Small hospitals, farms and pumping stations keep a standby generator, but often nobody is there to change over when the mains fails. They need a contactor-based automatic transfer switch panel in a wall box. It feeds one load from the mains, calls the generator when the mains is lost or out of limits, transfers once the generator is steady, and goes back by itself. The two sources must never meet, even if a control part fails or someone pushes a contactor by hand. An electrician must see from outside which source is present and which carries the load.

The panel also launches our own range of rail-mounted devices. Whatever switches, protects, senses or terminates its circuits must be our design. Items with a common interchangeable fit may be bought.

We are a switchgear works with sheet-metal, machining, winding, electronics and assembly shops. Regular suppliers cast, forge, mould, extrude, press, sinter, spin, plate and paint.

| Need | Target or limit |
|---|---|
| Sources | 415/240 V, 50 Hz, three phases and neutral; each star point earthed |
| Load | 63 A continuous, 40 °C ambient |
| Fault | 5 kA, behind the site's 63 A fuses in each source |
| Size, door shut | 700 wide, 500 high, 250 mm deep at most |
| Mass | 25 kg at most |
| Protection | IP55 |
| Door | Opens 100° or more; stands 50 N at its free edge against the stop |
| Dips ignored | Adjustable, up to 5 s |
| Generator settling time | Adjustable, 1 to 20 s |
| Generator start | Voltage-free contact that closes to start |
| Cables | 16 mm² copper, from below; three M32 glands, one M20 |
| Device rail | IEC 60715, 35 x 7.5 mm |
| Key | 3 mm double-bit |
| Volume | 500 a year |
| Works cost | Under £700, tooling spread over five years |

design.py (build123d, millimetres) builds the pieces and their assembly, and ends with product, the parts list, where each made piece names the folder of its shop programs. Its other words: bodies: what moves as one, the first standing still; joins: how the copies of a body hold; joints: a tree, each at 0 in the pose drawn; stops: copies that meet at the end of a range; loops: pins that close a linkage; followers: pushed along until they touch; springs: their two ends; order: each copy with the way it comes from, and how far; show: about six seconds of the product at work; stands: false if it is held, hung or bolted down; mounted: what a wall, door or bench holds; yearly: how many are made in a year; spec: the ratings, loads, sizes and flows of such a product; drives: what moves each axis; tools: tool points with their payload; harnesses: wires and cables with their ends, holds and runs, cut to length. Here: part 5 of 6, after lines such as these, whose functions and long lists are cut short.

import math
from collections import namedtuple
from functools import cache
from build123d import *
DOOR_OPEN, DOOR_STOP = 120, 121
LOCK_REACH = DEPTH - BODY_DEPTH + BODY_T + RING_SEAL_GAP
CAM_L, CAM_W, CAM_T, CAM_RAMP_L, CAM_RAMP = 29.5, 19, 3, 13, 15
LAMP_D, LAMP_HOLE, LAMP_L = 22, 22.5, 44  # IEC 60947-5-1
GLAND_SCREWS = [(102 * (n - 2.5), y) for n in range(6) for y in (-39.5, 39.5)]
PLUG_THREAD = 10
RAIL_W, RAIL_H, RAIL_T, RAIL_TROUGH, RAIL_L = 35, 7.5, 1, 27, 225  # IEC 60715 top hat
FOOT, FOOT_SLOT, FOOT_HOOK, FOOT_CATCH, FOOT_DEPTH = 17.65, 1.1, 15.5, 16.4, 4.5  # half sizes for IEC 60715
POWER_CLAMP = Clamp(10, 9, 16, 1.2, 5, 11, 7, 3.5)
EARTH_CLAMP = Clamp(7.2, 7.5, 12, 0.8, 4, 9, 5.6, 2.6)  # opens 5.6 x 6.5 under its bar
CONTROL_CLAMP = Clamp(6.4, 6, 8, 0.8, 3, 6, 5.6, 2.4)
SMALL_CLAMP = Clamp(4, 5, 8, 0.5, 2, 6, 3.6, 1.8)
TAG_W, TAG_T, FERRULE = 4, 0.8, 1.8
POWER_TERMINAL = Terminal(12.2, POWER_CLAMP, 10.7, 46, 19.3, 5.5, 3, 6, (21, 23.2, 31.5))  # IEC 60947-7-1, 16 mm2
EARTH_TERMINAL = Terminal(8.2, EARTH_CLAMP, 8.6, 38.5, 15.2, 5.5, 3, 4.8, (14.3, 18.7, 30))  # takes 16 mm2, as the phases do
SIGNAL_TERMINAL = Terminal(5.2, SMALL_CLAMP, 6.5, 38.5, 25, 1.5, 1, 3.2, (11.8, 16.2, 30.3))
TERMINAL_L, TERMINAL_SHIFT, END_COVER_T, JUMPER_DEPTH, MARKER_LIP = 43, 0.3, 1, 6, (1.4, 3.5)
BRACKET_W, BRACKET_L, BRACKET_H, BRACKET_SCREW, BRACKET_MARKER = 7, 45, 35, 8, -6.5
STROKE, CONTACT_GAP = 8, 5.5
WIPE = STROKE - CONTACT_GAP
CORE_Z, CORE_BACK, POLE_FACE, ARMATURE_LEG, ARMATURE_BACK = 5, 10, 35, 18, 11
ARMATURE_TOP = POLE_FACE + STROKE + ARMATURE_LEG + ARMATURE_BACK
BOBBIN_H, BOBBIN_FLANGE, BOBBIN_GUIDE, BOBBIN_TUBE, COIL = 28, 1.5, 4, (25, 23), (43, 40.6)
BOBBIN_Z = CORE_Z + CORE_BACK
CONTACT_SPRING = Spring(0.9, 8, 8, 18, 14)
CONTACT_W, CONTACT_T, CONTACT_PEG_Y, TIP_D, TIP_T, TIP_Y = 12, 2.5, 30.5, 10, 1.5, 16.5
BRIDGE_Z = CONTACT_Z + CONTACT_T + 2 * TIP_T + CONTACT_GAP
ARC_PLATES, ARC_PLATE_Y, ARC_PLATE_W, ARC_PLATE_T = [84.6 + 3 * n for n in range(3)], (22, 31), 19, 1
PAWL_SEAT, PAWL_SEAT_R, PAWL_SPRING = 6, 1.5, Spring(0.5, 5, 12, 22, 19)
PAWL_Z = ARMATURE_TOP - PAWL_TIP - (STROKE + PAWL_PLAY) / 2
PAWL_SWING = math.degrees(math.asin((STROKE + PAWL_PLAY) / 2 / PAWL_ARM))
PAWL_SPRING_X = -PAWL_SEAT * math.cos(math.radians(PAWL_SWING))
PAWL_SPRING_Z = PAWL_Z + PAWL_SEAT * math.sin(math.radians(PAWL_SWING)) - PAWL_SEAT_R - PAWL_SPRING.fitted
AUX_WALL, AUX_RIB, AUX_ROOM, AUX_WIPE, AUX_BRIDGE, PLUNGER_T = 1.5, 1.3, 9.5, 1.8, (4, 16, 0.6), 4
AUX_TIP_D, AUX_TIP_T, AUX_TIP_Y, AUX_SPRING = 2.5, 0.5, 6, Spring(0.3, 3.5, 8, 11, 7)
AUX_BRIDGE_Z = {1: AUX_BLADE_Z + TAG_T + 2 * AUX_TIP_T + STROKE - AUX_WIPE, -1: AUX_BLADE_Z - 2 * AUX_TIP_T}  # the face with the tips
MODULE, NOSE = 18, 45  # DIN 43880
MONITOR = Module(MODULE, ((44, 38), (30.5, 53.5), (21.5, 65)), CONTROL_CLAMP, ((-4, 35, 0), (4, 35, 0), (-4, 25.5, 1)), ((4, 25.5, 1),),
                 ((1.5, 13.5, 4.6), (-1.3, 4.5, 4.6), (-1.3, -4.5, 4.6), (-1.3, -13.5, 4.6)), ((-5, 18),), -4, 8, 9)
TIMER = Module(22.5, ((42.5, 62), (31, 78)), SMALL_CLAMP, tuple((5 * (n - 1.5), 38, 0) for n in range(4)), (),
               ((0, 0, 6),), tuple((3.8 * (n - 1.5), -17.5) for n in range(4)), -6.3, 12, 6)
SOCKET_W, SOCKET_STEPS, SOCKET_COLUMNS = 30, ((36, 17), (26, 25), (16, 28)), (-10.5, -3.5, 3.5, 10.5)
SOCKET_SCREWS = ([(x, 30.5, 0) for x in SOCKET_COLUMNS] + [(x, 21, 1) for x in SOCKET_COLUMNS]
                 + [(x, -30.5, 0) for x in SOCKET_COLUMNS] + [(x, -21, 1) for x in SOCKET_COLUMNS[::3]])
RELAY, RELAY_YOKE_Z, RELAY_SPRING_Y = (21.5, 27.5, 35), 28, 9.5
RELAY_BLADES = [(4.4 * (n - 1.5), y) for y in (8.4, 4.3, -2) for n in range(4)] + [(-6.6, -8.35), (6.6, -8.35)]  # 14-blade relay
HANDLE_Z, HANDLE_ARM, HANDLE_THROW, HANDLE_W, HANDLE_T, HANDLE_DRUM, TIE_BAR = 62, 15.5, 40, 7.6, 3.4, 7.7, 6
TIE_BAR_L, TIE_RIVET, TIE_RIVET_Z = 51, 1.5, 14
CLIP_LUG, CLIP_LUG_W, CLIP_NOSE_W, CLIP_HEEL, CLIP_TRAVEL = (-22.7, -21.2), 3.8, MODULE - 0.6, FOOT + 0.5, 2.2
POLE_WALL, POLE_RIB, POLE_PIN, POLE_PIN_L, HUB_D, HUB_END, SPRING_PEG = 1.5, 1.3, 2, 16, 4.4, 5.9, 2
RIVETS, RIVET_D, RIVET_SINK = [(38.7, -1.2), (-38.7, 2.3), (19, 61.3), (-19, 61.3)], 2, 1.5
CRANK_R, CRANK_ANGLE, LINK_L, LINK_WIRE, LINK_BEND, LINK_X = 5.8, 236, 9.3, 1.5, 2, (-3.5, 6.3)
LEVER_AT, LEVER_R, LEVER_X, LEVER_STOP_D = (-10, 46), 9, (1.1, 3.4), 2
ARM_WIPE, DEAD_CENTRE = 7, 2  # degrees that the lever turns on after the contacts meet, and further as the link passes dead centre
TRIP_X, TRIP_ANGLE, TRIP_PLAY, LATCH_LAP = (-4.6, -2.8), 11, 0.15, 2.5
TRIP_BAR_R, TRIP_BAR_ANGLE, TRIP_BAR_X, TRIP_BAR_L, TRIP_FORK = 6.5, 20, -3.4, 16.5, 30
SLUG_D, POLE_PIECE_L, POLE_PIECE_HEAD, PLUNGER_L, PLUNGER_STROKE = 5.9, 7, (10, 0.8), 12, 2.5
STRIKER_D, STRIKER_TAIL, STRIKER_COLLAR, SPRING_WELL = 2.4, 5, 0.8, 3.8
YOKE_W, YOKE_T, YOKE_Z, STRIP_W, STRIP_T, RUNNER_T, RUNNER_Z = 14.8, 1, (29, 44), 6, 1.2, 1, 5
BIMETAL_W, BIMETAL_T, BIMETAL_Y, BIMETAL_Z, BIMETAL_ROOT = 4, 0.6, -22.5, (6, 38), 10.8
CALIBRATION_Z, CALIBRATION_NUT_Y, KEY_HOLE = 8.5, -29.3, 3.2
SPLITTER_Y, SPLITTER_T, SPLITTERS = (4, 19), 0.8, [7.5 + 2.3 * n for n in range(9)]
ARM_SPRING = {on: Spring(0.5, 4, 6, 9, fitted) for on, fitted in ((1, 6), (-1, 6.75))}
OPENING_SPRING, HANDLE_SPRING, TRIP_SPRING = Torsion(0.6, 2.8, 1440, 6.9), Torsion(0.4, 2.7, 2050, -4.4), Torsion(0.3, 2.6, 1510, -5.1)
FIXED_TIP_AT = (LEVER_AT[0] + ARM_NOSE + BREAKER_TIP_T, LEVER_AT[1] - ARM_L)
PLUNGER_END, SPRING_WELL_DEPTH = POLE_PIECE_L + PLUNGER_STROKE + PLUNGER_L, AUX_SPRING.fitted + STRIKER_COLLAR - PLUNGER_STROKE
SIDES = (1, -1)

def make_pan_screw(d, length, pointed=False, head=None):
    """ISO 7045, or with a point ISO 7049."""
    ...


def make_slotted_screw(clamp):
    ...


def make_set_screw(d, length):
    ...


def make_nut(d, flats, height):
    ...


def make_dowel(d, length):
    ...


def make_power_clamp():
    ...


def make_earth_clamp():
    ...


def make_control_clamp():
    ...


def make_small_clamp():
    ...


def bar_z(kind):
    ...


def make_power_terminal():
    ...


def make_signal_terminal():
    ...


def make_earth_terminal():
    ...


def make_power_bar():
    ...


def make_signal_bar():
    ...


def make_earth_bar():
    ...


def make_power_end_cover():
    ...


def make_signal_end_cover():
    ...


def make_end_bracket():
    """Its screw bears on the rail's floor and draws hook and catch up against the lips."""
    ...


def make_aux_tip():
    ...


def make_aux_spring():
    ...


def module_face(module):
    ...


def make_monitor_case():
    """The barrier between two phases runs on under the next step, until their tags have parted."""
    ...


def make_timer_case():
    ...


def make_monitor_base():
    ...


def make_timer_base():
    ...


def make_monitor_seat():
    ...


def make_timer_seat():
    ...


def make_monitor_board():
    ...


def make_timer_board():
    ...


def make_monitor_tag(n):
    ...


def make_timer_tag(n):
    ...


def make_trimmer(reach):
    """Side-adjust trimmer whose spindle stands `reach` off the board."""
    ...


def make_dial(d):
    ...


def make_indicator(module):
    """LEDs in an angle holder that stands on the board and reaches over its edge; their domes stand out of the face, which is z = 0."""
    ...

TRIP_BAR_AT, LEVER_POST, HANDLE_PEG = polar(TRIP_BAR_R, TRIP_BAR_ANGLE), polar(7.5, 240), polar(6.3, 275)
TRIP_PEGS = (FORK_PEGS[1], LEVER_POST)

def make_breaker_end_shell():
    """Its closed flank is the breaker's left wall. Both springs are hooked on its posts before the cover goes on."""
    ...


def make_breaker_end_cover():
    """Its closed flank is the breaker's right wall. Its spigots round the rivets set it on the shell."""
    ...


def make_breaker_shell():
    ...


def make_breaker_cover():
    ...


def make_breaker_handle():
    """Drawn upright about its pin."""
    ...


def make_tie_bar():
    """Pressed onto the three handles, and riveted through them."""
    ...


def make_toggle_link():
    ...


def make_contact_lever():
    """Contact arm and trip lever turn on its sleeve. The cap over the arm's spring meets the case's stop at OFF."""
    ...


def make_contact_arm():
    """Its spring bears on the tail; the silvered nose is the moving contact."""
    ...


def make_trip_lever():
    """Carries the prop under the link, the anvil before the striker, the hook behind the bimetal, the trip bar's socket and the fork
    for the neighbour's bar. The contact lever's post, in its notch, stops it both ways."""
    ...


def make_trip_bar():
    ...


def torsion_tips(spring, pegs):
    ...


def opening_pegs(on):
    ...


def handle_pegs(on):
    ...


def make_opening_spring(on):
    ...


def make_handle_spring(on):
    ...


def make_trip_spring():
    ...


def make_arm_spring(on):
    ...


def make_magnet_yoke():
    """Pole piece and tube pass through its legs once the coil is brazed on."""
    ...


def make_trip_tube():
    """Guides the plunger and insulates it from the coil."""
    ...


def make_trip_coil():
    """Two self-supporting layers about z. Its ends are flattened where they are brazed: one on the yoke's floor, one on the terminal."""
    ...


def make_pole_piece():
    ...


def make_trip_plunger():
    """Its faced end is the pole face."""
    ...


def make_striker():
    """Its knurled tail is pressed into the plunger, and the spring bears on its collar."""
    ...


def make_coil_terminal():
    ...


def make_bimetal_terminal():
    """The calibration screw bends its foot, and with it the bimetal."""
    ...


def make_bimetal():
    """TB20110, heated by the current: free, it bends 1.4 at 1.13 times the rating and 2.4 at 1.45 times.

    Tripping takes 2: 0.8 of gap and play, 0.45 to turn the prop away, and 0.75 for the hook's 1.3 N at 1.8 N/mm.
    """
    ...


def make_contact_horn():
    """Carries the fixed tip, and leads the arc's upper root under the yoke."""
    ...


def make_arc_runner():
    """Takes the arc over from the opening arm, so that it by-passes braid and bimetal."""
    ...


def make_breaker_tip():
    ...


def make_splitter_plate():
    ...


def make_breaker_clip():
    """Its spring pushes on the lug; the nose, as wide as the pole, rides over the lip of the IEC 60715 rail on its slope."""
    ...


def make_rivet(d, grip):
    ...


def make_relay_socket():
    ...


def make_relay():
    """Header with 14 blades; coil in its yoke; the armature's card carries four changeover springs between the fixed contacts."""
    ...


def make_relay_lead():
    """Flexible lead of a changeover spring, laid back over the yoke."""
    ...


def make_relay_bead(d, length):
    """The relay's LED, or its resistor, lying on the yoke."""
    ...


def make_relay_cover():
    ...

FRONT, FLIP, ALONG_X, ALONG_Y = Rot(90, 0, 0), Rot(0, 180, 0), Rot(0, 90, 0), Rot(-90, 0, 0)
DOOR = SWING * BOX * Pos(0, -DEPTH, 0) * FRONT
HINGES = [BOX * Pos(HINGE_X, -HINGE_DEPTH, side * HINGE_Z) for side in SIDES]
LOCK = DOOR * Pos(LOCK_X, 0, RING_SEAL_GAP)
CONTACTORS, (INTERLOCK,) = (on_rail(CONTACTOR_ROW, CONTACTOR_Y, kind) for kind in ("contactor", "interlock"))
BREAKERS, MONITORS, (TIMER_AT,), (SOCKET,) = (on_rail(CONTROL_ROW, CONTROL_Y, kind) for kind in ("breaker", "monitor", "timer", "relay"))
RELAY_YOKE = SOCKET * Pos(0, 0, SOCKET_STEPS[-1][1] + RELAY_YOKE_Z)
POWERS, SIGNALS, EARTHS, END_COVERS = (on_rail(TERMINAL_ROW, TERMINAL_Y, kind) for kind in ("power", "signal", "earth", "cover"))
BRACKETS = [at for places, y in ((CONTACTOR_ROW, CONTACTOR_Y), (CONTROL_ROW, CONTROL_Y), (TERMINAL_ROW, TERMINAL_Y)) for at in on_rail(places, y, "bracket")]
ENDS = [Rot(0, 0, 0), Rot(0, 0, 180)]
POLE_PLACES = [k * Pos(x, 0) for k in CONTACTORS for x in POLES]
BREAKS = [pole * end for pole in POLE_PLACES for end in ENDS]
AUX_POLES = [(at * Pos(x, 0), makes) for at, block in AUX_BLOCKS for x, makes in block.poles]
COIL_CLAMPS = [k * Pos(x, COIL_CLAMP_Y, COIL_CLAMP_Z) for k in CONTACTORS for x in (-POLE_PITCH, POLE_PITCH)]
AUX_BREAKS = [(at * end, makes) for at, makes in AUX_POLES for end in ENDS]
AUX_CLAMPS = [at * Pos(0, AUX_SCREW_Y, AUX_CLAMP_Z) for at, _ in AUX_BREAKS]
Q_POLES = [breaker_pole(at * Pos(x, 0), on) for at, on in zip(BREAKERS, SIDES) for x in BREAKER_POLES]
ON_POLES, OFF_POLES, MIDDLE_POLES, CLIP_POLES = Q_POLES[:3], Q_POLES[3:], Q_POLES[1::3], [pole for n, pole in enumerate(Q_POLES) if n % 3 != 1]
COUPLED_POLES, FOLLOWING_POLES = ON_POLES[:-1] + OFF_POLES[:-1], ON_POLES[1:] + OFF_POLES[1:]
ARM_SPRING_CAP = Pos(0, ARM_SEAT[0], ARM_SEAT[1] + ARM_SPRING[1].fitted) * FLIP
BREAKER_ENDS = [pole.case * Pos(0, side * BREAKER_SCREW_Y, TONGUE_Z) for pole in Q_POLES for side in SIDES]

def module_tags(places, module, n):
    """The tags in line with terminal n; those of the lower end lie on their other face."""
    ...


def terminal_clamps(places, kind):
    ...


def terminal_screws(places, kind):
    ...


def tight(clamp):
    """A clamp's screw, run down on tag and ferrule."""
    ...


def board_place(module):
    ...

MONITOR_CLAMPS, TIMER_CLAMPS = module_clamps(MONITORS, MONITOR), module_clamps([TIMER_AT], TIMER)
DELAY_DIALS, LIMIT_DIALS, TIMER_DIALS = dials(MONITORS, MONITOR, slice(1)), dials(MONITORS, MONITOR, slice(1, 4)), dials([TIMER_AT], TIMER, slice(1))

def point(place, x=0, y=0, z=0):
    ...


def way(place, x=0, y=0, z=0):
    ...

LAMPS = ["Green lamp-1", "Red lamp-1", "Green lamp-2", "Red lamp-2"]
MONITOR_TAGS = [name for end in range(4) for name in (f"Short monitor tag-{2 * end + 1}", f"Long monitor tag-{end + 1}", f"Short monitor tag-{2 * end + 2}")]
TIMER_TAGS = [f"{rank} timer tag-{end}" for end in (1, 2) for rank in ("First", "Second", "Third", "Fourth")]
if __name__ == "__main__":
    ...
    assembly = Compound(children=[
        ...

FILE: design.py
        *[at * Pos(0, AUX_TIP_Y, AUX_BRIDGE_Z[makes]) * Rot(0, 90 + 90 * makes, 0) * make_aux_tip() for at, makes in AUX_BREAKS],  # Moving auxiliary tip
        *[pole.case * make_breaker_end_shell() for pole in Q_POLES[::3]],  # Breaker end shell
        *[pole.case * make_breaker_shell() for pole in FOLLOWING_POLES],  # Breaker shell
        *[pole.case * make_breaker_cover() for pole in COUPLED_POLES],  # Breaker cover
        *[pole.case * make_breaker_end_cover() for pole in Q_POLES[2::3]],  # Breaker end cover
        *[pole.case * make_breaker_clip() for pole in CLIP_POLES],  # Breaker clip
        *[pole.case * Pos(0, CLIP_LUG[0], ARM_SPRING[-1].d / 2 - FOOT_SLOT) * FRONT * make_arm_spring(-1) for pole in CLIP_POLES],  # Clip spring
        *[at * Pos(1.5 * MODULE - RIVET_SINK, y, z) * ALONG_X * make_rivet(RIVET_D, 3 * MODULE - 2 * RIVET_SINK) for at in BREAKERS for y, z in RIVETS],  # Breaker rivet
        *[at * Pos(-POLE_PIN_L / 2, 0) * ALONG_X * make_dowel(POLE_PIN, POLE_PIN_L) for pole in Q_POLES for at in (pole.handle, pole.lever)],  # Breaker pin
        *[pole.handle * make_breaker_handle() for pole in Q_POLES],  # Breaker handle
        *[pole.handle * make_tie_bar() for pole in MIDDLE_POLES],  # Tie bar
        *[pole.handle * Pos(TIE_BAR_L / 2, 0, TIE_RIVET_Z) * ALONG_X * make_rivet(TIE_RIVET, TIE_BAR_L) for pole in MIDDLE_POLES],  # Tie rivet
        *[pole.link * make_toggle_link() for pole in Q_POLES],  # Toggle link
        *[pole.lever * make_contact_lever() for pole in Q_POLES],  # Contact lever
        *[pole.arm * make_contact_arm() for pole in Q_POLES],  # Contact arm
        *[pole.lever * make_trip_lever() for pole in Q_POLES],  # Trip lever
        *[pole.lever * Pos(TRIP_BAR_X, TRIP_BAR_AT.X, TRIP_BAR_AT.Y) * ALONG_X * make_trip_bar() for pole in COUPLED_POLES],  # Trip bar
        *[pole.lever * make_trip_spring() for pole in Q_POLES],  # Trip spring
        *[pole.case * Pos(0, 0, HANDLE_Z) * make_handle_spring(1) for pole in ON_POLES],  # Mains handle spring
        *[pole.case * Pos(0, 0, HANDLE_Z) * make_handle_spring(-1) for pole in OFF_POLES],  # Generator handle spring
        *[pole.case * Pos(0, *LEVER_AT) * make_opening_spring(1) for pole in ON_POLES],  # Mains opening spring
        *[pole.case * Pos(0, *LEVER_AT) * make_opening_spring(-1) for pole in OFF_POLES],  # Generator opening spring
        *[pole.lever * ARM_SPRING_CAP * make_arm_spring(1) for pole in ON_POLES],  # Mains arm spring
        *[pole.lever * ARM_SPRING_CAP * make_arm_spring(-1) for pole in OFF_POLES],  # Generator arm spring
        *[pole.case * make_magnet_yoke() for pole in Q_POLES],  # Magnet yoke
        *[pole.solenoid * make_trip_tube() for pole in Q_POLES],  # Trip tube
        *[pole.solenoid * make_trip_coil() for pole in Q_POLES],  # Trip coil
        *[pole.solenoid * make_pole_piece() for pole in Q_POLES],  # Pole piece
        *[pole.solenoid * Pos(0, 0, PLUNGER_END) * FLIP * make_trip_plunger() for pole in Q_POLES],  # Trip plunger
        *[pole.solenoid * Pos(0, 0, PLUNGER_END - PLUNGER_L) * make_striker() for pole in Q_POLES],  # Striker
        *[pole.solenoid * Pos(0, 0, POLE_PIECE_L - SPRING_WELL_DEPTH) * make_aux_spring() for pole in Q_POLES],  # Plunger spring
        *[pole.case * make_coil_terminal() for pole in Q_POLES],  # Coil terminal
        *[pole.case * make_contact_horn() for pole in Q_POLES],  # Contact horn
        *[pole.case * Pos(0, *FIXED_TIP_AT) * FRONT * make_breaker_tip() for pole in Q_POLES],  # Breaker tip
        *[pole.case * make_bimetal_terminal() for pole in Q_POLES],  # Bimetal terminal
        *[pole.case * Pos(0, BIMETAL_Y + BIMETAL_T) * FRONT * make_bimetal() for pole in Q_POLES],  # Bimetal
        *[pole.case * make_arc_runner() for pole in Q_POLES],  # Arc runner
        *[pole.case * Pos(0, 0, z - SPLITTER_T / 2) * make_splitter_plate() for pole in Q_POLES for z in SPLITTERS],  # Splitter plate
        *[pole.case * Pos(0, CALIBRATION_NUT_Y, CALIBRATION_Z) * ALONG_Y * make_nut(3, 5.5, 2.4) for pole in Q_POLES],  # Calibration nut
        *[pole.case * Pos(0, BIMETAL_Y - STRIP_T - 8, CALIBRATION_Z) * FRONT * make_set_screw(3, 8) for pole in Q_POLES],  # Calibration screw
        *[at * Pos(0, 0, -STRIP_T / 2 - FERRULE - POWER_CLAMP.t) * make_power_clamp() for at in BREAKER_ENDS],  # Breaker clamp
        *[at * Pos(0, 0, STRIP_T / 2 + 16) * make_pan_screw(5, 16, head=(8, 3.7)) for at in BREAKER_ENDS],  # Breaker screw
        *[at * make_monitor_case() for at in MONITORS],  # Monitor case
        *[at * make_monitor_base() for at in MONITORS],  # Monitor base
        *[at * end * make_monitor_seat() for at in MONITORS for end in ENDS],  # Monitor clamp seat
        *[at * board_place(MONITOR) * make_monitor_board() for at in MONITORS],  # Monitor board
        TIMER_AT * make_timer_case(),  # Timer case-1
        TIMER_AT * make_timer_base(),  # Timer base-1
        *[TIMER_AT * end * make_timer_seat() for end in ENDS],  # Timer clamp seat
        TIMER_AT * board_place(TIMER) * make_timer_board(),  # Timer board-1
        *[at * make_monitor_tag(0) for at in module_tags(MONITORS, MONITOR, 0)],  # Short monitor tag
        *[at * make_monitor_tag(1) for at in module_tags(MONITORS, MONITOR, 1)],  # Long monitor tag
        *[at * make_timer_tag(0) for at in module_tags([TIMER_AT], TIMER, 0)],  # First timer tag
        *[at * make_timer_tag(1) for at in module_tags([TIMER_AT], TIMER, 1)],  # Second timer tag
        *[at * make_timer_tag(2) for at in module_tags([TIMER_AT], TIMER, 2)],  # Third timer tag
        *[at * make_timer_tag(3) for at in module_tags([TIMER_AT], TIMER, 3)],  # Fourth timer tag
        *[at * Pos(0, 0, module_face(MONITOR)) * make_indicator(MONITOR) for at in MONITORS],  # Monitor indicator
        TIMER_AT * Pos(0, 0, module_face(TIMER)) * make_indicator(TIMER),  # Timer indicator-1
        *[at * make_trimmer(MONITOR.dials[0][0] - MONITOR.board_x) for at in DELAY_DIALS],  # Delay trimmer
        *[at * make_dial(MONITOR.dials[0][2]) for at in DELAY_DIALS],  # Delay dial
        *[at * make_trimmer(MONITOR.dials[1][0] - MONITOR.board_x) for at in LIMIT_DIALS],  # Limit trimmer
        *[at * make_dial(MONITOR.dials[1][2]) for at in LIMIT_DIALS],  # Limit dial
        *[at * make_trimmer(-TIMER.board_x) for at in TIMER_DIALS],  # Timer trimmer
        *[at * make_dial(TIMER.dials[0][2]) for at in TIMER_DIALS],  # Timer dial
        SOCKET * make_relay_socket(),  # Relay socket-1
        *[SOCKET * Pos(x, y, SOCKET_STEPS[step][1] - 3) * make_pan_screw(3, 6) for x, y, step in SOCKET_SCREWS],  # Socket screw
        SOCKET * Pos(0, 0, SOCKET_STEPS[-1][1]) * make_relay(),  # Start relay-1
        SOCKET * Pos(0, 0, SOCKET_STEPS[-1][1]) * make_relay_cover(),  # Relay cover-1
        *[RELAY_YOKE * Pos(x, RELAY_SPRING_Y - 0.5) * make_relay_lead() for x, _ in RELAY_BLADES[:4]],  # Relay lead
        RELAY_YOKE * Pos(-5, -8) * Rot(0, 0, 45) * make_relay_bead(2.4, 5),  # Relay LED-1
        RELAY_YOKE * Pos(5, -8.5) * Rot(0, 0, 45) * make_relay_bead(2.4, 6.3),  # Relay resistor-1
        *[at * make_power_terminal() for at in POWERS],  # Power terminal
        *[at * Pos(TERMINAL_SHIFT, 0, bar_z(POWER_TERMINAL)) * make_power_bar() for at in POWERS],  # Power current bar
        *[at * make_power_clamp() for at in terminal_clamps(POWERS, POWER_TERMINAL)],  # Power clamp
        *[at * make_slotted_screw(POWER_CLAMP) for at in terminal_screws(POWERS, POWER_TERMINAL)],  # Power clamp screw
        *[at * make_signal_terminal() for at in SIGNALS],  # Signal terminal
        *[at * Pos(TERMINAL_SHIFT, 0, bar_z(SIGNAL_TERMINAL)) * make_signal_bar() for at in SIGNALS],  # Signal current bar
        *[at * make_earth_terminal() for at in EARTHS],  # Earth terminal
        *[at * Pos(TERMINAL_SHIFT, 0, bar_z(EARTH_TERMINAL)) * make_earth_bar() for at in EARTHS],  # Earth current bar
        *[at * make_earth_clamp() for at in terminal_clamps(EARTHS, EARTH_TERMINAL)],  # Earth clamp
        *[at * make_slotted_screw(EARTH_CLAMP) for at in terminal_screws(EARTHS, EARTH_TERMINAL)],  # Earth clamp screw
        *[at * make_control_clamp() for at in COIL_CLAMPS + AUX_CLAMPS + MONITOR_CLAMPS],  # Control clamp
        *[at * tight(CONTROL_CLAMP) * make_pan_screw(3, 6) for at in COIL_CLAMPS + AUX_CLAMPS + MONITOR_CLAMPS],  # Control clamp screw
        *[at * make_small_clamp() for at in TIMER_CLAMPS + terminal_clamps(SIGNALS, SIGNAL_TERMINAL)],  # Small clamp
        *[at * make_slotted_screw(SMALL_CLAMP) for at in [c * tight(SMALL_CLAMP) for c in TIMER_CLAMPS] + terminal_screws(SIGNALS, SIGNAL_TERMINAL)],  # Small clamp screw
        *[END_COVERS[n] * make_power_end_cover() for n in (0, 1, 3)],  # Power end cover
        END_COVERS[2] * make_signal_end_cover(),  # Signal end cover-1
        *[at * make_end_bracket() for at in BRACKETS],  # End bracket
        *[at * Pos(0, BRACKET_SCREW, 20 + RAIL_T - RAIL_H) * make_set_screw(4, 20) for at in BRACKETS],  # Bracket screw
    ])


# ================================================================ Product
def made(material, finish, **more):
    return {"material": material, "finish": finish, **more}


def bought(name, finish, material, grams, **more):
    return {"bought": name, "finish": finish, "material": material, "grams": grams, **more}


def thread(male, d, pitch, start, end, at=(0, 0)):
    return {"male": male, "d": d, "pitch": pitch, "from": [*at, start], "to": [*at, end]}


def copies(piece, count, group=0, skip=0):
    """The names of one group of `count` copies."""
    return [f"{piece}-{skip + group * count + n + 1}" for n in range(count)]


POWDER, SLATE, DUCT_GREY, TERMINAL_GREY, WHITE = "#c4c7c0 paint", "#39454f plastic", "#7d8492 plastic", "#8b96a3 plastic", "#d9dbe2 plastic"
RED, YELLOW, BLUE, NAVY, BLACK = "#b93a32 plastic", "#d9b93a plastic", "#2a6fc0 plastic", "#25407a plastic", "black plastic"
SLEEVES = (("Red", RED), ("Yellow", YELLOW), ("Blue", BLUE), ("Black", BLACK))
GLASS_NYLON = "PA6-GF30 V0"
LOCK_UNIT = "quarter-turn lock IP65, 3 mm double bit"
RELAY_UNIT = "plug-in relay, 14 blades, 4 changeover 5 A, coil 240 V 1 W"
LAMP_THREAD = [thread(True, LAMP_D, 1.5, 0, -18)]

PIECES = {
    "Body shell": made("steel DC01", POWDER), "Roof": made("steel DC01", POWDER), "Floor": made("steel DC01", POWDER),
    "Plate stud": bought("weld stud M8x25, ISO 13918", "zinc steel", "mild steel S235", 10, threads=[thread(True, 8, 1.25, 0, 25)]),
    "Earth stud": bought("weld stud M5x20, ISO 13918", "zinc steel", "mild steel S235", 3, threads=[thread(True, 5, 0.8, 0, 20)]),
    "Earth nut": {"bought": "ISO4032 M5"}, "Earth washer": {"bought": "ISO7089 M5"},
    "Earth lug": bought("crimp ring lug M5 for 2.5 to 6 mm2, DIN 46234", "tin", "copper", 1.4),
    "Earth lock washer": bought("serrated lock washer M5, DIN 6798 A", "zinc steel", "spring steel", 0.2),
    "Hole plug": bought("sealing plug for a 5.5 mm hole", "#c4c7c8 plastic", "LDPE", 0.1),
    "Gland gasket": made("foam", "black rubber"), "Gland plate": made("steel DC01", POWDER),  # the foam is closed-cell EPDM
    "Floor nut": {"bought": "CLINCH M4"}, "Floor screw": {"bought": "ISO7045 M4x12"},
    "Floor washer": bought("spacer washer 4.3 x 9 x 1.6", "zinc steel", "mild steel S235", 0.6),
    "Floor lock washer": bought("serrated lock washer M4, DIN 6798 A", "zinc steel", "spring steel", 0.1),  # bites through the coat and earths the gland plate
    "Large blanking plug": bought("blanking plug M32x1.5 with O-ring, IP68", "light grey plastic", "PA6", 7, threads=[thread(True, 32, 1.5, 0, PLUG_THREAD)]),
    "Large plug nut": bought("gland lock nut M32x1.5", "light grey plastic", "PA6", 4, threads=[thread(False, 32, 1.5, 0, 7)]),
    "Small blanking plug": bought("blanking plug M20x1.5 with O-ring, IP68", "light grey plastic", "PA6", 3, threads=[thread(True, 20, 1.5, 0, PLUG_THREAD)]),
    "Small plug nut": bought("gland lock nut M20x1.5", "light grey plastic", "PA6", 2, threads=[thread(False, 20, 1.5, 0, 6)]),
    "Hinge leaf": made("alloy steel 42CrMo4", "zinc steel"), "Hinge screw": {"bought": "ISO7045 M4x6"},
    "Hinge washer": bought("bonded sealing washer M4, steel with an NBR lip", "zinc steel", "mild steel S235", 0.2),
    "Hinge pin": made("cold-heading steel C10C", "zinc steel"),
    "Door": made("steel DC01", POWDER), "Hinge knuckle": made("cast steel", POWDER), "Door seal": made("foam", "#26282c rubber"),
    "Lock body": bought(LOCK_UNIT, "chrome", "zinc", 45, threads=[thread(True, 22, 1.5, 0, 0.2 - LOCK_REACH)]),
    "Lock insert": bought(LOCK_UNIT, "chrome", "zinc", 22, threads=[thread(False, 6, 1, 0.2 - LOCK_REACH - CAM_T, 8 - LOCK_REACH)]),
    "Lock nut": bought("thin nut M22x1.5", "zinc steel", "mild steel S235", 10, threads=[thread(False, 22, 1.5, 0, 5)]),
    "Lock cam": made("structural steel S355", "zinc steel"), "Cam screw": {"bought": "ISO7045 M6x10"},
    "Cam lock washer": bought("serrated lock washer M6, DIN 6798 A", "zinc steel", "spring steel", 0.3),
    "Green lamp": bought("LED pilot lamp 22 mm, green, 240 V 0.5 W, IP65", "#1d9a48 plastic", "PC", 18, threads=LAMP_THREAD),
    "Red lamp": bought("LED pilot lamp 22 mm, red, 240 V 0.5 W, IP65", "#c8261e plastic", "PC", 18, threads=LAMP_THREAD),
    **{f"{use} seal": bought("sealing washer for a 22 mm device", "black rubber", "rubber EPDM", 0.3) for use in ("Lock", "Lamp")},
    "Lamp nut": bought("plastic ring nut M22x1.5", BLACK, "PA6", 2, threads=[thread(False, LAMP_D, 1.5, 0, 5)]),
    "Plate spacer": made("mild steel S235", "zinc steel"), "Mounting plate": made("galvanised steel DX51D", "zinc steel"),
    "Plate washer": bought("serrated conical contact washer M8, NF E 25-511 Z", "zinc steel", "spring steel", 1.6),  # locks the nut and earths the plate
    "Plate nut": {"bought": "ISO4032 M8"},
    "DIN rail": made("galvanised steel DX51D", "zinc steel"), "Rail screw": {"bought": "TAPPING 4.2x9.5"},
    **{f"{name} duct{part}": made("PVC", DUCT_GREY) for name in ("Top", "Lower", "Riser") for part in ("", " lid")},
    "Duct screw": {"bought": "TAPPING 4.2x9.5"},
    "Circuit label": bought("self-adhesive label 51 x 25", "white plastic", "PET", 0.3),
    "Signal label": bought("self-adhesive label 21 x 25", "white plastic", "PET", 0.1),
    "Earth label": bought("self-adhesive earth label, 14 round", "yellow plastic", "PET", 0.04),
    "Neutral label": bought("self-adhesive label 9 x 9", "white plastic", "PET", 0.02),
    "Neutral bar foot": made("PA6 V0", "#c9cac8 plastic"), "Foot screw": {"bought": "TAPPING 4.2x9.5"},
    "Neutral bar": made("brass C360", "brass"), "Bar fixing screw": {"bought": "TAPPING 2.9x16"}, "Neutral screw": {"bought": "ISO7045 M3x8", "finish": "brass"},
    "Tie mount": bought("self-adhesive cable tie saddle 20 x 20 x 7", "#c9cfd0 plastic", "PA6", 1),
    "Contactor base": made(GLASS_NYLON, SLATE), "Rail catch": made("PA6 V0", BLACK), "Core pad": made("silicone", "black rubber"),
    "Catch spring": made("spring steel", "steel", folder="generator_arm_spring"),
    "Fixed core": made("electrical steel M400-50A", "steel"), "Armature": made("electrical steel M400-50A", "steel"),
    "Shading ring": made("copper ETP", "copper"), "Bobbin": made("PBT-GF30 V0", BLACK), "Coil": made("copper winding", "copper"),
    "Coil tag": made("brass C260", "tin"), "Return spring": made("spring steel", "steel"),
    "Armature pin": bought("coiled spring pin 4x28, ISO 8750", "steel", "spring steel", 1.7),
    "Contact carrier": made(GLASS_NYLON, "#1f4c9a plastic"), "Contactor housing": made(GLASS_NYLON, SLATE), "Case screw": {"bought": "TAPPING 3.5x13"},
    "Fixed contact": made("copper ETP", "silver"), "Contact bridge": made("copper ETP", "silver"),
    "Fixed tip": made("silver contact AgSnO2", "silver", folder="contact_tip"), "Moving tip": made("silver contact AgSnO2", "silver", folder="contact_tip"),
    "Main clamp": made("steel DC01", "zinc steel"), "Clamp saddle": made("steel DC01", "zinc steel"), "Main clamp screw": {"bought": "ISO7380 M6x12"},
    "Contact spring": made("spring steel", "steel"), "Arc plate": made("steel DC01", "zinc steel"),
    "Arc cover": made(GLASS_NYLON, WHITE), "Generator arc cover": made(GLASS_NYLON, WHITE),
    "Cover screw": {"bought": "TAPPING 2.9x9.5"}, "Terminal shroud": made("PA6 V0", SLATE),
    **{f"{colour} twin lug": bought(f"twin pin lug 2 x 16 mm2 with {colour.lower()} shrink sleeve", finish, "copper", 9) for colour, finish in SLEEVES},
    **{f"{colour} twin ferrule": bought(f"twin wire-end ferrule for 16 + 1.5 mm2 with {colour.lower()} shrink sleeve", finish, "copper", 9) for colour, finish in SLEEVES},
    "Interlock frame": made(GLASS_NYLON, "#23282f plastic"), "Interlock pawl": made(GLASS_NYLON, WHITE),
    "Pawl pin": bought("coiled spring pin 3x12, ISO 8750", "steel", "spring steel", 0.4), "Pawl spring": made("spring steel", "steel"),
    **{f"{size} auxiliary {part}": made("PA6 V0", f"{colour} plastic")
       for size, flag in (("Twin", "#dd7040"), ("Single", "#eba055")) for part, colour in (("case", "#2e2c33"), ("cap", "#cdd3da"), ("plunger", flag))},
    "Auxiliary bridge": made("phosphor bronze", "silver"), "Auxiliary spring": made("spring steel", "steel"), "Auxiliary contact": made("brass C260", "silver"),
    **{f"{kind} auxiliary tip": made("silver contact AgNi", "silver", folder="auxiliary_tip") for kind in ("Fixed", "Moving")},
    **{f"Breaker {half}": made(GLASS_NYLON, WHITE) for half in ("end shell", "shell", "cover", "end cover")},
    "Breaker rivet": {"bought": "RIVET 2x51"}, "Tie rivet": {"bought": "RIVET 1.5x51"}, "Breaker pin": {"bought": "ISO2338 2x16"},
    "Breaker handle": made(GLASS_NYLON, NAVY), "Tie bar": made("PA6 V0", NAVY), "Toggle link": made("stainless steel 304", "steel"),
    "Contact lever": made(GLASS_NYLON, BLACK), "Contact arm": made("copper ETP", "silver"),
    "Trip lever": made("PA6 V0", RED), "Trip bar": made("pultruded GRP", "#d8d2b0 plastic"), "Trip spring": made("spring steel", "steel"),
    **{f"{source} {use} spring": made("spring steel", "steel") for use in ("handle", "opening", "arm") for source in ("Mains", "Generator")},
    "Magnet yoke": made("steel DC01", "copper"), "Trip tube": made("PBT-GF30 V0", WHITE), "Trip coil": made("copper winding", "copper"),
    "Pole piece": made("free-cutting steel 11SMnPb30", "zinc steel"), "Trip plunger": made("free-cutting steel 11SMnPb30", "zinc steel"),
    "Striker": made("brass C260", "brass"), "Plunger spring": made("spring steel", "steel", folder="auxiliary_spring"),
    "Coil terminal": made("copper ETP", "tin"), "Contact horn": made("copper ETP", "copper"), "Breaker tip": made("silver contact AgNi", "silver"),
    "Bimetal terminal": made("brass C260", "tin"), "Bimetal": made("bimetal strip steel", "steel"),
    "Arc runner": made("steel DC01", "copper"), "Splitter plate": made("steel DC01", "zinc steel"),
    "Calibration nut": {"bought": "ISO4032 M3"}, "Calibration screw": {"bought": "ISO4026 M3x8"},
    "Breaker clamp": made("steel DC01", "zinc steel", folder="power_clamp"),
    "Breaker screw": bought("terminal screw M5x16, small head", "zinc steel", "bolt steel 23MnB4", 3.2, threads=[thread(True, 5, 0.8, 0, -16)]),
    "Breaker clip": made("PA6 V0", "#8c2a22 plastic"), "Clip spring": made("spring steel", "steel", folder="generator_arm_spring"),
    "Monitor case": made("PC V0", "#2f343d plastic"), "Monitor base": made("PC V0", "#2f343d plastic"), "Monitor board": made("FR4", "green"),
    "Timer case": made("PA6 V0", "#a7b9c8 plastic"), "Timer base": made("PA6 V0", "#a7b9c8 plastic"), "Timer board": made("FR4", "green"),
    "Monitor clamp seat": made("PC V0", "#2f343d plastic"), "Timer clamp seat": made("PA6 V0", "#a7b9c8 plastic"),
    **{name.split("-")[0]: made("brass C260", "tin") for name in MONITOR_TAGS + TIMER_TAGS},
    "Monitor indicator": bought("LED 2 mm, green, 2 mA, in an angle holder", "#c9d2cc plastic", "PA6", 0.1),
    "Timer indicator": bought("four LEDs 2 mm, red, 2 mA, in an angle holder", "#3a1c1c plastic", "PA6", 0.7),
    **{f"{use} {part}": bought(f"side-adjust trimmer potentiometer 100k with knob, 270 degrees, spindle {height} high", finish, "PA6", 0.3)
       for use, height, knob in (("Delay", 5.5, "#15a040 plastic"), ("Limit", 2.7, "#15a040 plastic"), ("Timer", 6.3, "#1468d0 plastic"))
       for part, finish in (("trimmer", BLACK), ("dial", knob))},
    "Relay socket": bought("rail socket for a 14-blade relay, 250 V 7 A", BLACK, "PA6 V0", 45, threads=[
        thread(False, 3, 0.5, SOCKET_STEPS[step][1] - 4, SOCKET_STEPS[step][1] - 11, (x, y)) for x, y, step in SOCKET_SCREWS]),
    "Socket screw": {"bought": "ISO7045 M3x6", "finish": "brass"},
    "Start relay": bought(RELAY_UNIT, "steel", "PBT-GF30 V0", 31), "Relay cover": bought(RELAY_UNIT, "clear", "PC", 4),
    "Relay lead": bought(RELAY_UNIT, "white plastic", "PVC", 0.05), "Relay LED": bought(RELAY_UNIT, RED, "PC", 0.05), "Relay resistor": bought(RELAY_UNIT, "#4d7fb0 plastic", "alumina", 0.1),
    **{f"{use} terminal": made("PA6 V0", TERMINAL_GREY) for use in ("Power", "Signal", "Earth")},
    **{f"{use} current bar": made("copper ETP", "tin") for use in ("Power", "Signal", "Earth")},
    **{f"{size} clamp": made("steel DC01", "zinc steel") for size in ("Power", "Earth", "Control", "Small")},
    "Power clamp screw": bought("slotted terminal screw M5x11", "zinc steel", "bolt steel 23MnB4", 2.6, threads=[thread(True, 5, 0.8, 0, -POWER_CLAMP.screw)]),
    "Earth clamp screw": bought("slotted terminal screw M4x9", "zinc steel", "bolt steel 23MnB4", 1.3, threads=[thread(True, 4, 0.7, 0, -EARTH_CLAMP.screw)]),
    "Control clamp screw": {"bought": "ISO7045 M3x6"},
    "Small clamp screw": bought("slotted terminal screw M2x6", "zinc steel", "bolt steel 23MnB4", 0.3, threads=[thread(True, 2, 0.4, 0, -SMALL_CLAMP.screw)]),
    "Power end cover": made("PA6 V0", TERMINAL_GREY), "Signal end cover": made("PA6 V0", TERMINAL_GREY),
    "End bracket": made("PA6 V0", "#76828f plastic"), "Bracket screw": {"bought": "ISO4026 M4x20"},
}
for piece_name, piece in PIECES.items():
    if "bought" not in piece:
        piece.setdefault("folder", piece_name.lower().replace(" ", "_"))

# ---------------------------------------------------------------- What moves
SOURCES = ("mains", "generator")
OUT, IN, UP, DOWN, RIGHT, LEFT = [0, -1, 0], [0, 1, 0], [0, 0, 1], [0, 0, -1], [1, 0, 0], [-1, 0, 0]
DOOR_OUT, DOOR_IN = way(DOOR, z=1), way(DOOR, z=-1)
AUX_NAMES = ["Twin auxiliary {}-1", "Twin auxiliary {}-2", "Single auxiliary {}-1"]
ARC_COVERS = ["Arc cover-1", "Generator arc cover-1"]
SHELLS = [name for k in (0, 1) for name in (f"Breaker end shell-{k + 1}", *copies("Breaker shell", 2, k))]
COVERS = [name for k in (0, 1) for name in (*copies("Breaker cover", 2, k), f"Breaker end cover-{k + 1}")]
AUX_OWNER, AUX_BLOCK_OF_POLE = (0, 1, 0), (0, 0, 1, 1, 2)
DIALS = [(use, n + 1, at) for use, places in (("Delay", DELAY_DIALS), ("Limit", LIMIT_DIALS), ("Timer", TIMER_DIALS)) for n, at in enumerate(places)]

BODIES = {
    "cabinet": ["Body shell-1"],
    "door": ["Door-1", *copies("Hinge knuckle", 2), "Door seal-1", "Lock body-1", "Lock seal-1", "Lock nut-1", *LAMPS, *copies("Lamp seal", 4), *copies("Lamp nut", 4),
             "Earth stud-2", *copies("Earth nut", 2, 1), "Earth washer-2", "Earth lug-3", "Earth lock washer-2", *copies("Tie mount", 7, skip=1)],
    "lock": ["Lock insert-1", "Lock cam-1", "Cam lock washer-1", "Cam screw-1"],
    "pawl": ["Interlock pawl-1"],
}
JOINTS = [
    {"name": "door", "type": "hinge", "on": "cabinet", "moves": "door", "at": point(HINGES[0]), "axis": UP, "range": [-DOOR_OPEN, DOOR_STOP - DOOR_OPEN], "holds_by": "hand"},
    {"name": "lock", "type": "hinge", "on": "door", "moves": "lock", "at": point(LOCK), "axis": DOOR_IN, "range": [0, 90],
     "after": {"door": -DOOR_OPEN}, "holds_by": ["Lock body-1", "Lock insert-1"]},  # it also turns with the door open
    {"name": "interlock", "type": "hinge", "on": "cabinet", "moves": "pawl", "at": point(INTERLOCK, z=PAWL_Z), "axis": UP, "range": [-2 * PAWL_SWING, 0]},
]
STOPS = [{"joint": "door", "at": DOOR_STOP - DOOR_OPEN, "between": [f"Hinge knuckle-{n}", f"Hinge leaf-{n}"]} for n in (1, 2)]
FOLLOWERS = [{"joint": "interlock", "between": ["Interlock pawl-1", "Contact carrier-1"], "toward": 1}]
SPRINGS = [{"copy": "Pawl spring-1", "from": ["cabinet", point(INTERLOCK, PAWL_SPRING_X, 0, PAWL_SPRING_Z)],
            "to": ["pawl", point(INTERLOCK, PAWL_SPRING_X, 0, PAWL_SPRING_Z + PAWL_SPRING.fitted)]}]
DRIVES, LOOPS = [], []
for k, (source, at) in enumerate(zip(SOURCES, CONTACTORS)):
    carrier, joint, c = f"{source} carrier", f"{source} contactor", k + 1
    BODIES[carrier] = [f"Contact carrier-{c}", f"Armature-{c}", f"Armature pin-{c}"] + [name.format("plunger") for name, owner in zip(AUX_NAMES, AUX_OWNER) if owner == k]
    JOINTS.append({"name": joint, "type": "slide", "on": "cabinet", "moves": carrier, "at": point(at, z=BRIDGE_Z), "axis": IN, "range": [0, STROKE]})
    STOPS += [{"joint": joint, "at": 0, "between": [f"Contact carrier-{c}", f"Contactor housing-{c}"]},
              {"joint": joint, "at": STROKE, "between": [f"Armature-{c}", f"Fixed core-{c}"]}]
    SPRINGS.append({"copy": f"Return spring-{c}", "from": ["cabinet", point(at, z=BOBBIN_Z + BOBBIN_H)], "to": [carrier, point(at, z=ARMATURE_TOP - ARMATURE_BACK)]})
    # Open, at contact touch and sealed, the springs take 10, 54 and 82 N. The hot magnet pulls 23, 82 and 250 N at 230 V (1.34 T),
    # and 17, 59 and 185 N at 85%. Through each current zero the shading rings keep 145 N at 240 V, and 136 N at the 180 V where the monitors let go;
    # with the faces worn to 0.04 apart, 137 and 103 N. The magnet loses 12 W and runs 55 K warm. The ratings are those when sealed
    DRIVES.append({"joint": joint, "by": [f"Coil-{c}", f"Armature-{c}"], "rated": 100, "peak": 250, "speed": 320, "brake": False})
    for p, pole in enumerate(("L1", "L2", "L3", "N")):
        n, bridge = 4 * k + p, f"{source} bridge {pole}"
        seat = point(POLE_PLACES[n], z=BRIDGE_Z + CONTACT_T)
        BODIES[bridge] = [f"Contact bridge-{n + 1}", *copies("Moving tip", 2, n)]
        JOINTS.append({"name": bridge, "type": "slide", "on": carrier, "moves": bridge, "at": seat, "axis": OUT, "range": [0, WIPE]})
        FOLLOWERS.append({"joint": bridge, "between": [f"Moving tip-{2 * n + 1}", f"Fixed tip-{2 * n + 1}"], "toward": -1})
        SPRINGS.append({"copy": f"Contact spring-{n + 1}", "from": [carrier, point(POLE_PLACES[n], z=BRIDGE_Z + CONTACT_T + CONTACT_SPRING.fitted)], "to": [bridge, seat]})


def pivot(name, on, place, pieces, *ends):
    """A body of a breaker that turns about the x of its place."""
    BODIES[name] = pieces
    JOINTS.append({"name": name, "type": "hinge", "on": on, "moves": name, "at": point(place), "axis": RIGHT, **({"range": sorted(ends)} if ends else {})})


def wound_spring(copy, place, spring, pegs, bodies):
    SPRINGS.append({"copy": copy, **{end: [body, point(place, *tip)] for end, body, tip in zip(("from", "to"), bodies, torsion_tips(spring, pegs))}})

for k, (source, middle) in enumerate(zip(SOURCES, MIDDLE_POLES)):
    handle, throw, m = f"{source} breaker", 2 * HANDLE_THROW * middle.on, 3 * k + 2
    pivot(handle, "cabinet", middle.handle, [f"Tie bar-{k + 1}", f"Tie rivet-{k + 1}", *copies("Breaker handle", 3, k)], 0, throw)
    # ON ends at the window, OFF where the contact levers meet their stops; the reset throw beyond it is left out
    STOPS += [{"joint": handle, "at": end, "between": [f"{piece}-{m}", SHELLS[m - 1]]} for end, piece in zip(sorted((0, throw)), ("Breaker handle", "Contact lever"))]
    for p, pole in enumerate(Q_POLES[3 * k:3 * k + 3], 1):
        n, sits, rest = 3 * k + p, source.capitalize(), ARM_WIPE * (pole.on > 0)
        link, lever, arm, trip, plunger = (f"{source} {part} L{p}" for part in ("link", "lever", "arm", "trip", "plunger"))
        pivot(link, handle, pole.link, [f"Toggle link-{n}"])
        pivot(lever, "cabinet", pole.lever, [f"Contact lever-{n}"])
        LOOPS.append({"between": [link, lever], "at": point(pole.link, y=LINK_L), "axis": RIGHT})  # latched; once tripped, the link slips along its slot
        pivot(arm, lever, pole.lever, [f"Contact arm-{n}"], rest - ARM_WIPE - DEAD_CENTRE, rest)
        FOLLOWERS.append({"joint": arm, "between": [f"Contact arm-{n}", f"Breaker tip-{n}"], "toward": 1})
        pivot(trip, lever, pole.lever, [f"Trip lever-{n}"] + [f"Trip bar-{2 * k + p}"] * (p < 3), 0, -TRIP_ANGLE)
        STOPS += [{"joint": trip, "at": end, "between": [f"Trip lever-{n}", f"Contact lever-{n}"]} for end in (0, -TRIP_ANGLE)]
        BODIES[plunger] = [f"Trip plunger-{n}", f"Striker-{n}"]
        JOINTS.append({"name": plunger, "type": "slide", "on": "cabinet", "moves": plunger, "at": point(pole.solenoid), "axis": DOWN,
                       "range": [0, PLUNGER_STROKE], "after": {trip: -TRIP_ANGLE}})  # it is the striker that turns the trip lever
        STOPS += [{"joint": plunger, "at": end, "between": [f"Trip plunger-{n}", piece]} for end, piece in ((0, SHELLS[n - 1]), (PLUNGER_STROKE, f"Pole piece-{n}"))]
        SPRINGS += [{"copy": f"{sits} arm spring-{p}", "from": [lever, point(pole.lever * ARM_SPRING_CAP)], "to": [arm, point(pole.lever * ARM_SPRING_CAP, z=ARM_SPRING[pole.on].fitted)]},
                    {"copy": f"Plunger spring-{n}", "from": ["cabinet", point(pole.solenoid, z=POLE_PIECE_L - SPRING_WELL_DEPTH)], "to": [plunger, point(pole.solenoid, z=PLUNGER_END - PLUNGER_L - STRIKER_COLLAR)]}]
        wound_spring(f"{sits} handle spring-{p}", pole.case * Pos(0, 0, HANDLE_Z), HANDLE_SPRING, handle_pegs(pole.on), (handle, "cabinet"))
        wound_spring(f"{sits} opening spring-{p}", pole.case * Pos(0, *LEVER_AT), OPENING_SPRING, opening_pegs(pole.on), ("cabinet", lever))
        wound_spring(f"Trip spring-{n}", pole.lever, TRIP_SPRING, TRIP_PEGS, (trip, lever))
for n, (at, makes) in enumerate(AUX_POLES):
    bridge, carrier, face = f"auxiliary bridge {n + 1}", f"{SOURCES[AUX_OWNER[AUX_BLOCK_OF_POLE[n]]]} carrier", AUX_BRIDGE_Z[makes]
    seat = point(at, z=face + makes * AUX_BRIDGE[2])
    BODIES[bridge] = [f"Auxiliary bridge-{n + 1}", *copies("Moving auxiliary tip", 2, n)]
    JOINTS.append({"name": bridge, "type": "slide", "on": carrier, "moves": bridge, "at": seat, "axis": OUT, "range": [0, AUX_WIPE]})
    FOLLOWERS.append({"joint": bridge, "between": [f"Moving auxiliary tip-{2 * n + 1}", f"Fixed auxiliary tip-{2 * n + 1}"], "toward": -makes})
    SPRINGS.append({"copy": f"Auxiliary spring-{n + 1}", "from": [carrier, point(at, z=face + makes * (AUX_BRIDGE[2] + AUX_SPRING.fitted))], "to": [bridge, seat]})
for use, n, at in DIALS:
    dial = f"{use.lower()} dial {n}"
    BODIES[dial] = [f"{use} dial-{n}"]
    JOINTS.append({"name": dial, "type": "hinge", "on": "cabinet", "moves": dial, "at": point(at), "axis": IN, "range": [-135, 135],
                   "holds_by": [f"{use} trimmer-{n}", f"{use} dial-{n}"]})

# ---------------------------------------------------------------- What holds together
LIDS = ["Top duct lid-1", "Lower duct lid-1", "Riser duct lid-1"]
MODULES = [("Monitor", 1, ["Delay {}-1", *copies("Limit {}", 3)], MONITOR_TAGS[:6], copies("Control clamp", 6, 0, 14)),
           ("Monitor", 2, ["Delay {}-2", *copies("Limit {}", 3, 1)], MONITOR_TAGS[6:], copies("Control clamp", 6, 1, 14)),
           ("Timer", 1, ["Timer {}-1"], TIMER_TAGS, copies("Small clamp", 8))]
JOINS = [
    *[[piece, "Body shell-1", "weld"] for piece in ("Roof-1", "Floor-1", *copies("Plate stud", 4), "Earth stud-1", "Earth stud-3")],  # TIG seams, stud welds
    *[[nut, "Floor-1", "press"] for nut in copies("Floor nut", len(GLAND_SCREWS))],
    # Each knuckle has a 1.5 TIG fillet along both edges of its foot, laid in back steps, and one along its notch; a bar keeps the two bores in line
    *[[piece, "Door-1", "weld"] for piece in (*copies("Hinge knuckle", 2), "Earth stud-2")],
    *[[piece, "Door-1", "glue"] for piece in ("Door seal-1", *copies("Tie mount", 7, skip=1))],
    *[[mount, "Body shell-1", "glue"] for mount in copies("Tie mount", 2, skip=8)],
    *[[f"Hinge pin-{n}", f"Hinge leaf-{n}", "press"] for n in (1, 2)],
    *[[plug, "Body shell-1", "snap"] for plug in copies("Hole plug", 2)],
    *[[lid, lid.replace(" lid", ""), "snap"] for lid in LIDS],
    *[[label, LIDS[1], "glue"] for label in (*copies("Circuit label", 3), "Signal label-1", "Earth label-1")],
    *[[label, LIDS[0], "glue"] for label in copies("Circuit label", 2, skip=3)],
    *[[piece, "Mounting plate-1", "glue"] for piece in (*copies("Neutral label", 2), "Tie mount-1")],
    # Contactor bases and breaker cases only hook over the upper lip. Their catches and clips snap, by sliding 2 against a spring
    *[[piece, "DIN rail-1", "snap"] for piece in (*copies("Contactor base", 2), *copies("Rail catch", 2), *copies("End bracket", 2))],
    *[[piece, "DIN rail-2", "snap"] for piece in (*copies("Monitor base", 2), "Timer base-1", "Relay socket-1", *copies("End bracket", 4, skip=2))],
    *[[piece, "DIN rail-2", "snap"] for piece in (*SHELLS, *COVERS, *copies("Breaker clip", 4))],
    *[[piece, "DIN rail-3", "snap"] for piece in (*copies("Power terminal", 12), *copies("Signal terminal", 2), "Earth terminal-1", *copies("End bracket", 8, skip=6))],
    ["Pawl pin-1", "Interlock frame-1", "press"],
    ["Start relay-1", "Relay socket-1", "press"],  # plugged into sprung contacts
]
for k in (0, 1):
    c = k + 1
    JOINS += [["Interlock frame-1", f"Contactor housing-{c}", "snap"], [f"Coil-{c}", f"Bobbin-{c}", "glue"],  # the coil is bonded by its impregnation
              *[[f"Armature pin-{c}", f"{piece}-{c}", "press"] for piece in ("Armature", "Contact carrier")],
              *[[ring, f"Fixed core-{c}", "stake"] for ring in copies("Shading ring", 2, k)],
              # Light fits for assembly; in use the clamps trap the tags, the housing the arc plates, and the arc cover the contacts and shrouds
              *[[plate, ARC_COVERS[k], "press"] for plate in copies("Arc plate", 8 * len(ARC_PLATES), k)],
              *[[tag, f"Contactor base-{c}", "press"] for tag in copies("Coil tag", 2, k)],
              *[[piece, f"Contactor housing-{c}", "press"] for piece in copies("Fixed contact", 8, k) + copies("Terminal shroud", 2, k)]]
# Contact tips and the breakers' current paths are resistance-brazed with silver solder
for n in range(1, len(BREAKS) + 1):
    JOINS += [[f"Fixed tip-{n}", f"Fixed contact-{n}", "solder"], [f"Moving tip-{n}", f"Contact bridge-{(n + 1) // 2}", "solder"]]
for n in range(1, len(AUX_BREAKS) + 1):
    JOINS += [[f"Fixed auxiliary tip-{n}", f"Auxiliary contact-{n}", "solder"], [f"Moving auxiliary tip-{n}", f"Auxiliary bridge-{(n + 1) // 2}", "solder"]]
for n in range(1, len(Q_POLES) + 1):
    for path in (("Coil terminal", "Trip coil", "Magnet yoke", "Contact horn", "Breaker tip"), ("Bimetal terminal", "Bimetal", "Arc runner")):
        JOINS += [[f"{piece}-{n}", f"{onward}-{n}", "solder"] for piece, onward in zip(path, path[1:])]
    JOINS += [[f"Striker-{n}", f"Trip plunger-{n}", "press"], [f"Tie bar-{(n + 2) // 3}", f"Breaker handle-{n}", "press"]]
    JOINS += [[f"Trip bar-{n - n // 3}", f"Trip lever-{n}", "press"]] * (n % 3 > 0)
for name, owner in zip(AUX_NAMES, AUX_OWNER):
    JOINS += [[name.format(part), onto, "snap"] for part, onto in (("cap", name.format("case")), ("case", ARC_COVERS[owner]), ("plunger", f"Contact carrier-{owner + 1}"))]
for kind, n, trimmers, tags, _ in MODULES:
    JOINS += [[f"{kind} base-{n}", f"{kind} case-{n}", "snap"],
              *[[name.format("trimmer"), f"{kind} board-{n}", "solder"] for name in (*trimmers, *tags, f"{kind} indicator-{n}")]]


# ---------------------------------------------------------------- Order of assembly
def put(names, side=None, travel=30, **more):
    step = {"put": [names] if isinstance(names, str) else list(names), **more}
    return {**step, "from": side, "travel": travel} if side else step


def group(name, *steps):
    return {"group": name, "steps": list(steps)}


def contactor_steps(k):
    c, name = k + 1, SOURCES[k]
    poles = []
    for n in range(8 * k + 1, 8 * k + 9):
        clamp = group(f"main clamp {n}", put(f"Main clamp-{n}"), put(f"Clamp saddle-{n}", path=[[0, 6, 0], [0, 0, 20]]))
        poles += [group(f"fixed contact {n}", put(f"Fixed contact-{n}"), put(f"Fixed tip-{n}", OUT), clamp, put(f"@main clamp {n}", UP if n % 2 else DOWN)),
                  put(f"@fixed contact {n}", OUT, 45)]
    for n in range(4 * k, 4 * k + 4):
        poles += [group(f"bridge {n + 1}", put(f"Contact bridge-{n + 1}"), put(copies("Moving tip", 2, n), IN)),
                  put(f"@bridge {n + 1}", path=[[0, -9, 0], [0, 0, 85]]), put(f"Contact spring-{n + 1}", path=[[0, 0, 12], [0, -30, 0]])]
    plates = [put([plate for n in range(8 * k + e, 8 * k + 8, 2) for plate in copies("Arc plate", len(ARC_PLATES), n)], path=[[0, 0, -8 * side], [0, 20, 0]])
              for e, side in enumerate(SIDES)]
    return group(
        f"{name} contactor",
        put(f"Contactor base-{c}"), put(f"Rail catch-{c}", DOWN, 60), put(f"Catch spring-{c}", IN), put(f"Core pad-{c}", OUT, 55),
        group(f"{name} core", put(f"Fixed core-{c}"), put(copies("Shading ring", 2, k), OUT)), put(f"@{name} core", OUT, 55),
        group(f"{name} coil", put(f"Bobbin-{c}"), put(f"Coil-{c}", in_place="wound")), put(f"@{name} coil", OUT, 45),
        put(copies("Coil tag", 2, k), UP, 70), put(copies("Control clamp", 2, k), UP), put(copies("Control clamp screw", 2, k), OUT),
        put(f"Return spring-{c}", OUT),
        group(f"{name} contact deck",
              put(f"Contactor housing-{c}"),
              group(f"{name} moving part", put(f"Contact carrier-{c}"), put(f"Armature-{c}", IN), put(f"Armature pin-{c}", RIGHT, 70)),
              put(f"@{name} moving part", IN, 85), *poles,
              put(copies("Main clamp screw", 8, k), OUT, 40), put(copies("Terminal shroud", 2, k), OUT, 50),
              group(f"{name} arc chute", put(ARC_COVERS[k]), *plates), put(f"@{name} arc chute", OUT, 45), put(copies("Cover screw", 2, k), OUT)),
        put(f"@{name} contact deck", OUT, 40), put(copies("Case screw", 2, k), IN, 70))


def aux_steps(b):
    """All goes in from the front: the make contacts lie behind their bridge, the break contacts before theirs."""
    name, poles = AUX_NAMES[b], [n + 1 for n, block in enumerate(AUX_BLOCK_OF_POLE) if block == b]
    slider, contacts = [put(name.format("plunger"))], {1: [], -1: []}
    for n in poles:
        makes = AUX_POLES[n - 1][1]
        slider += [group(f"tipped auxiliary bridge {n}", put(f"Auxiliary bridge-{n}"), put(copies("Moving auxiliary tip", 2, n - 1), [0, makes, 0])),
                   put(f"@tipped auxiliary bridge {n}", path=[[0, -5 * makes, 0], [0, 0, 20]]), put(f"Auxiliary spring-{n}", UP, 15)]
        for end, side in ((2 * n - 1, UP), (2 * n, DOWN)):
            contacts[makes] += [group(f"auxiliary terminal {end}", put(f"Auxiliary contact-{end}"), put(f"Fixed auxiliary tip-{end}", [0, -makes, 0]),
                                      put(f"Control clamp-{4 + end}", side), put(f"Control clamp screw-{4 + end}", OUT)), put(f"@auxiliary terminal {end}", OUT)]
    return [group(f"auxiliary block {b + 1}", put(name.format("case")), *contacts[1], group(f"auxiliary slider {b + 1}", *slider),
                  put(f"@auxiliary slider {b + 1}", OUT, 45), *contacts[-1], put(name.format("cap"), OUT)),
            put(f"@auxiliary block {b + 1}", OUT, 45)]
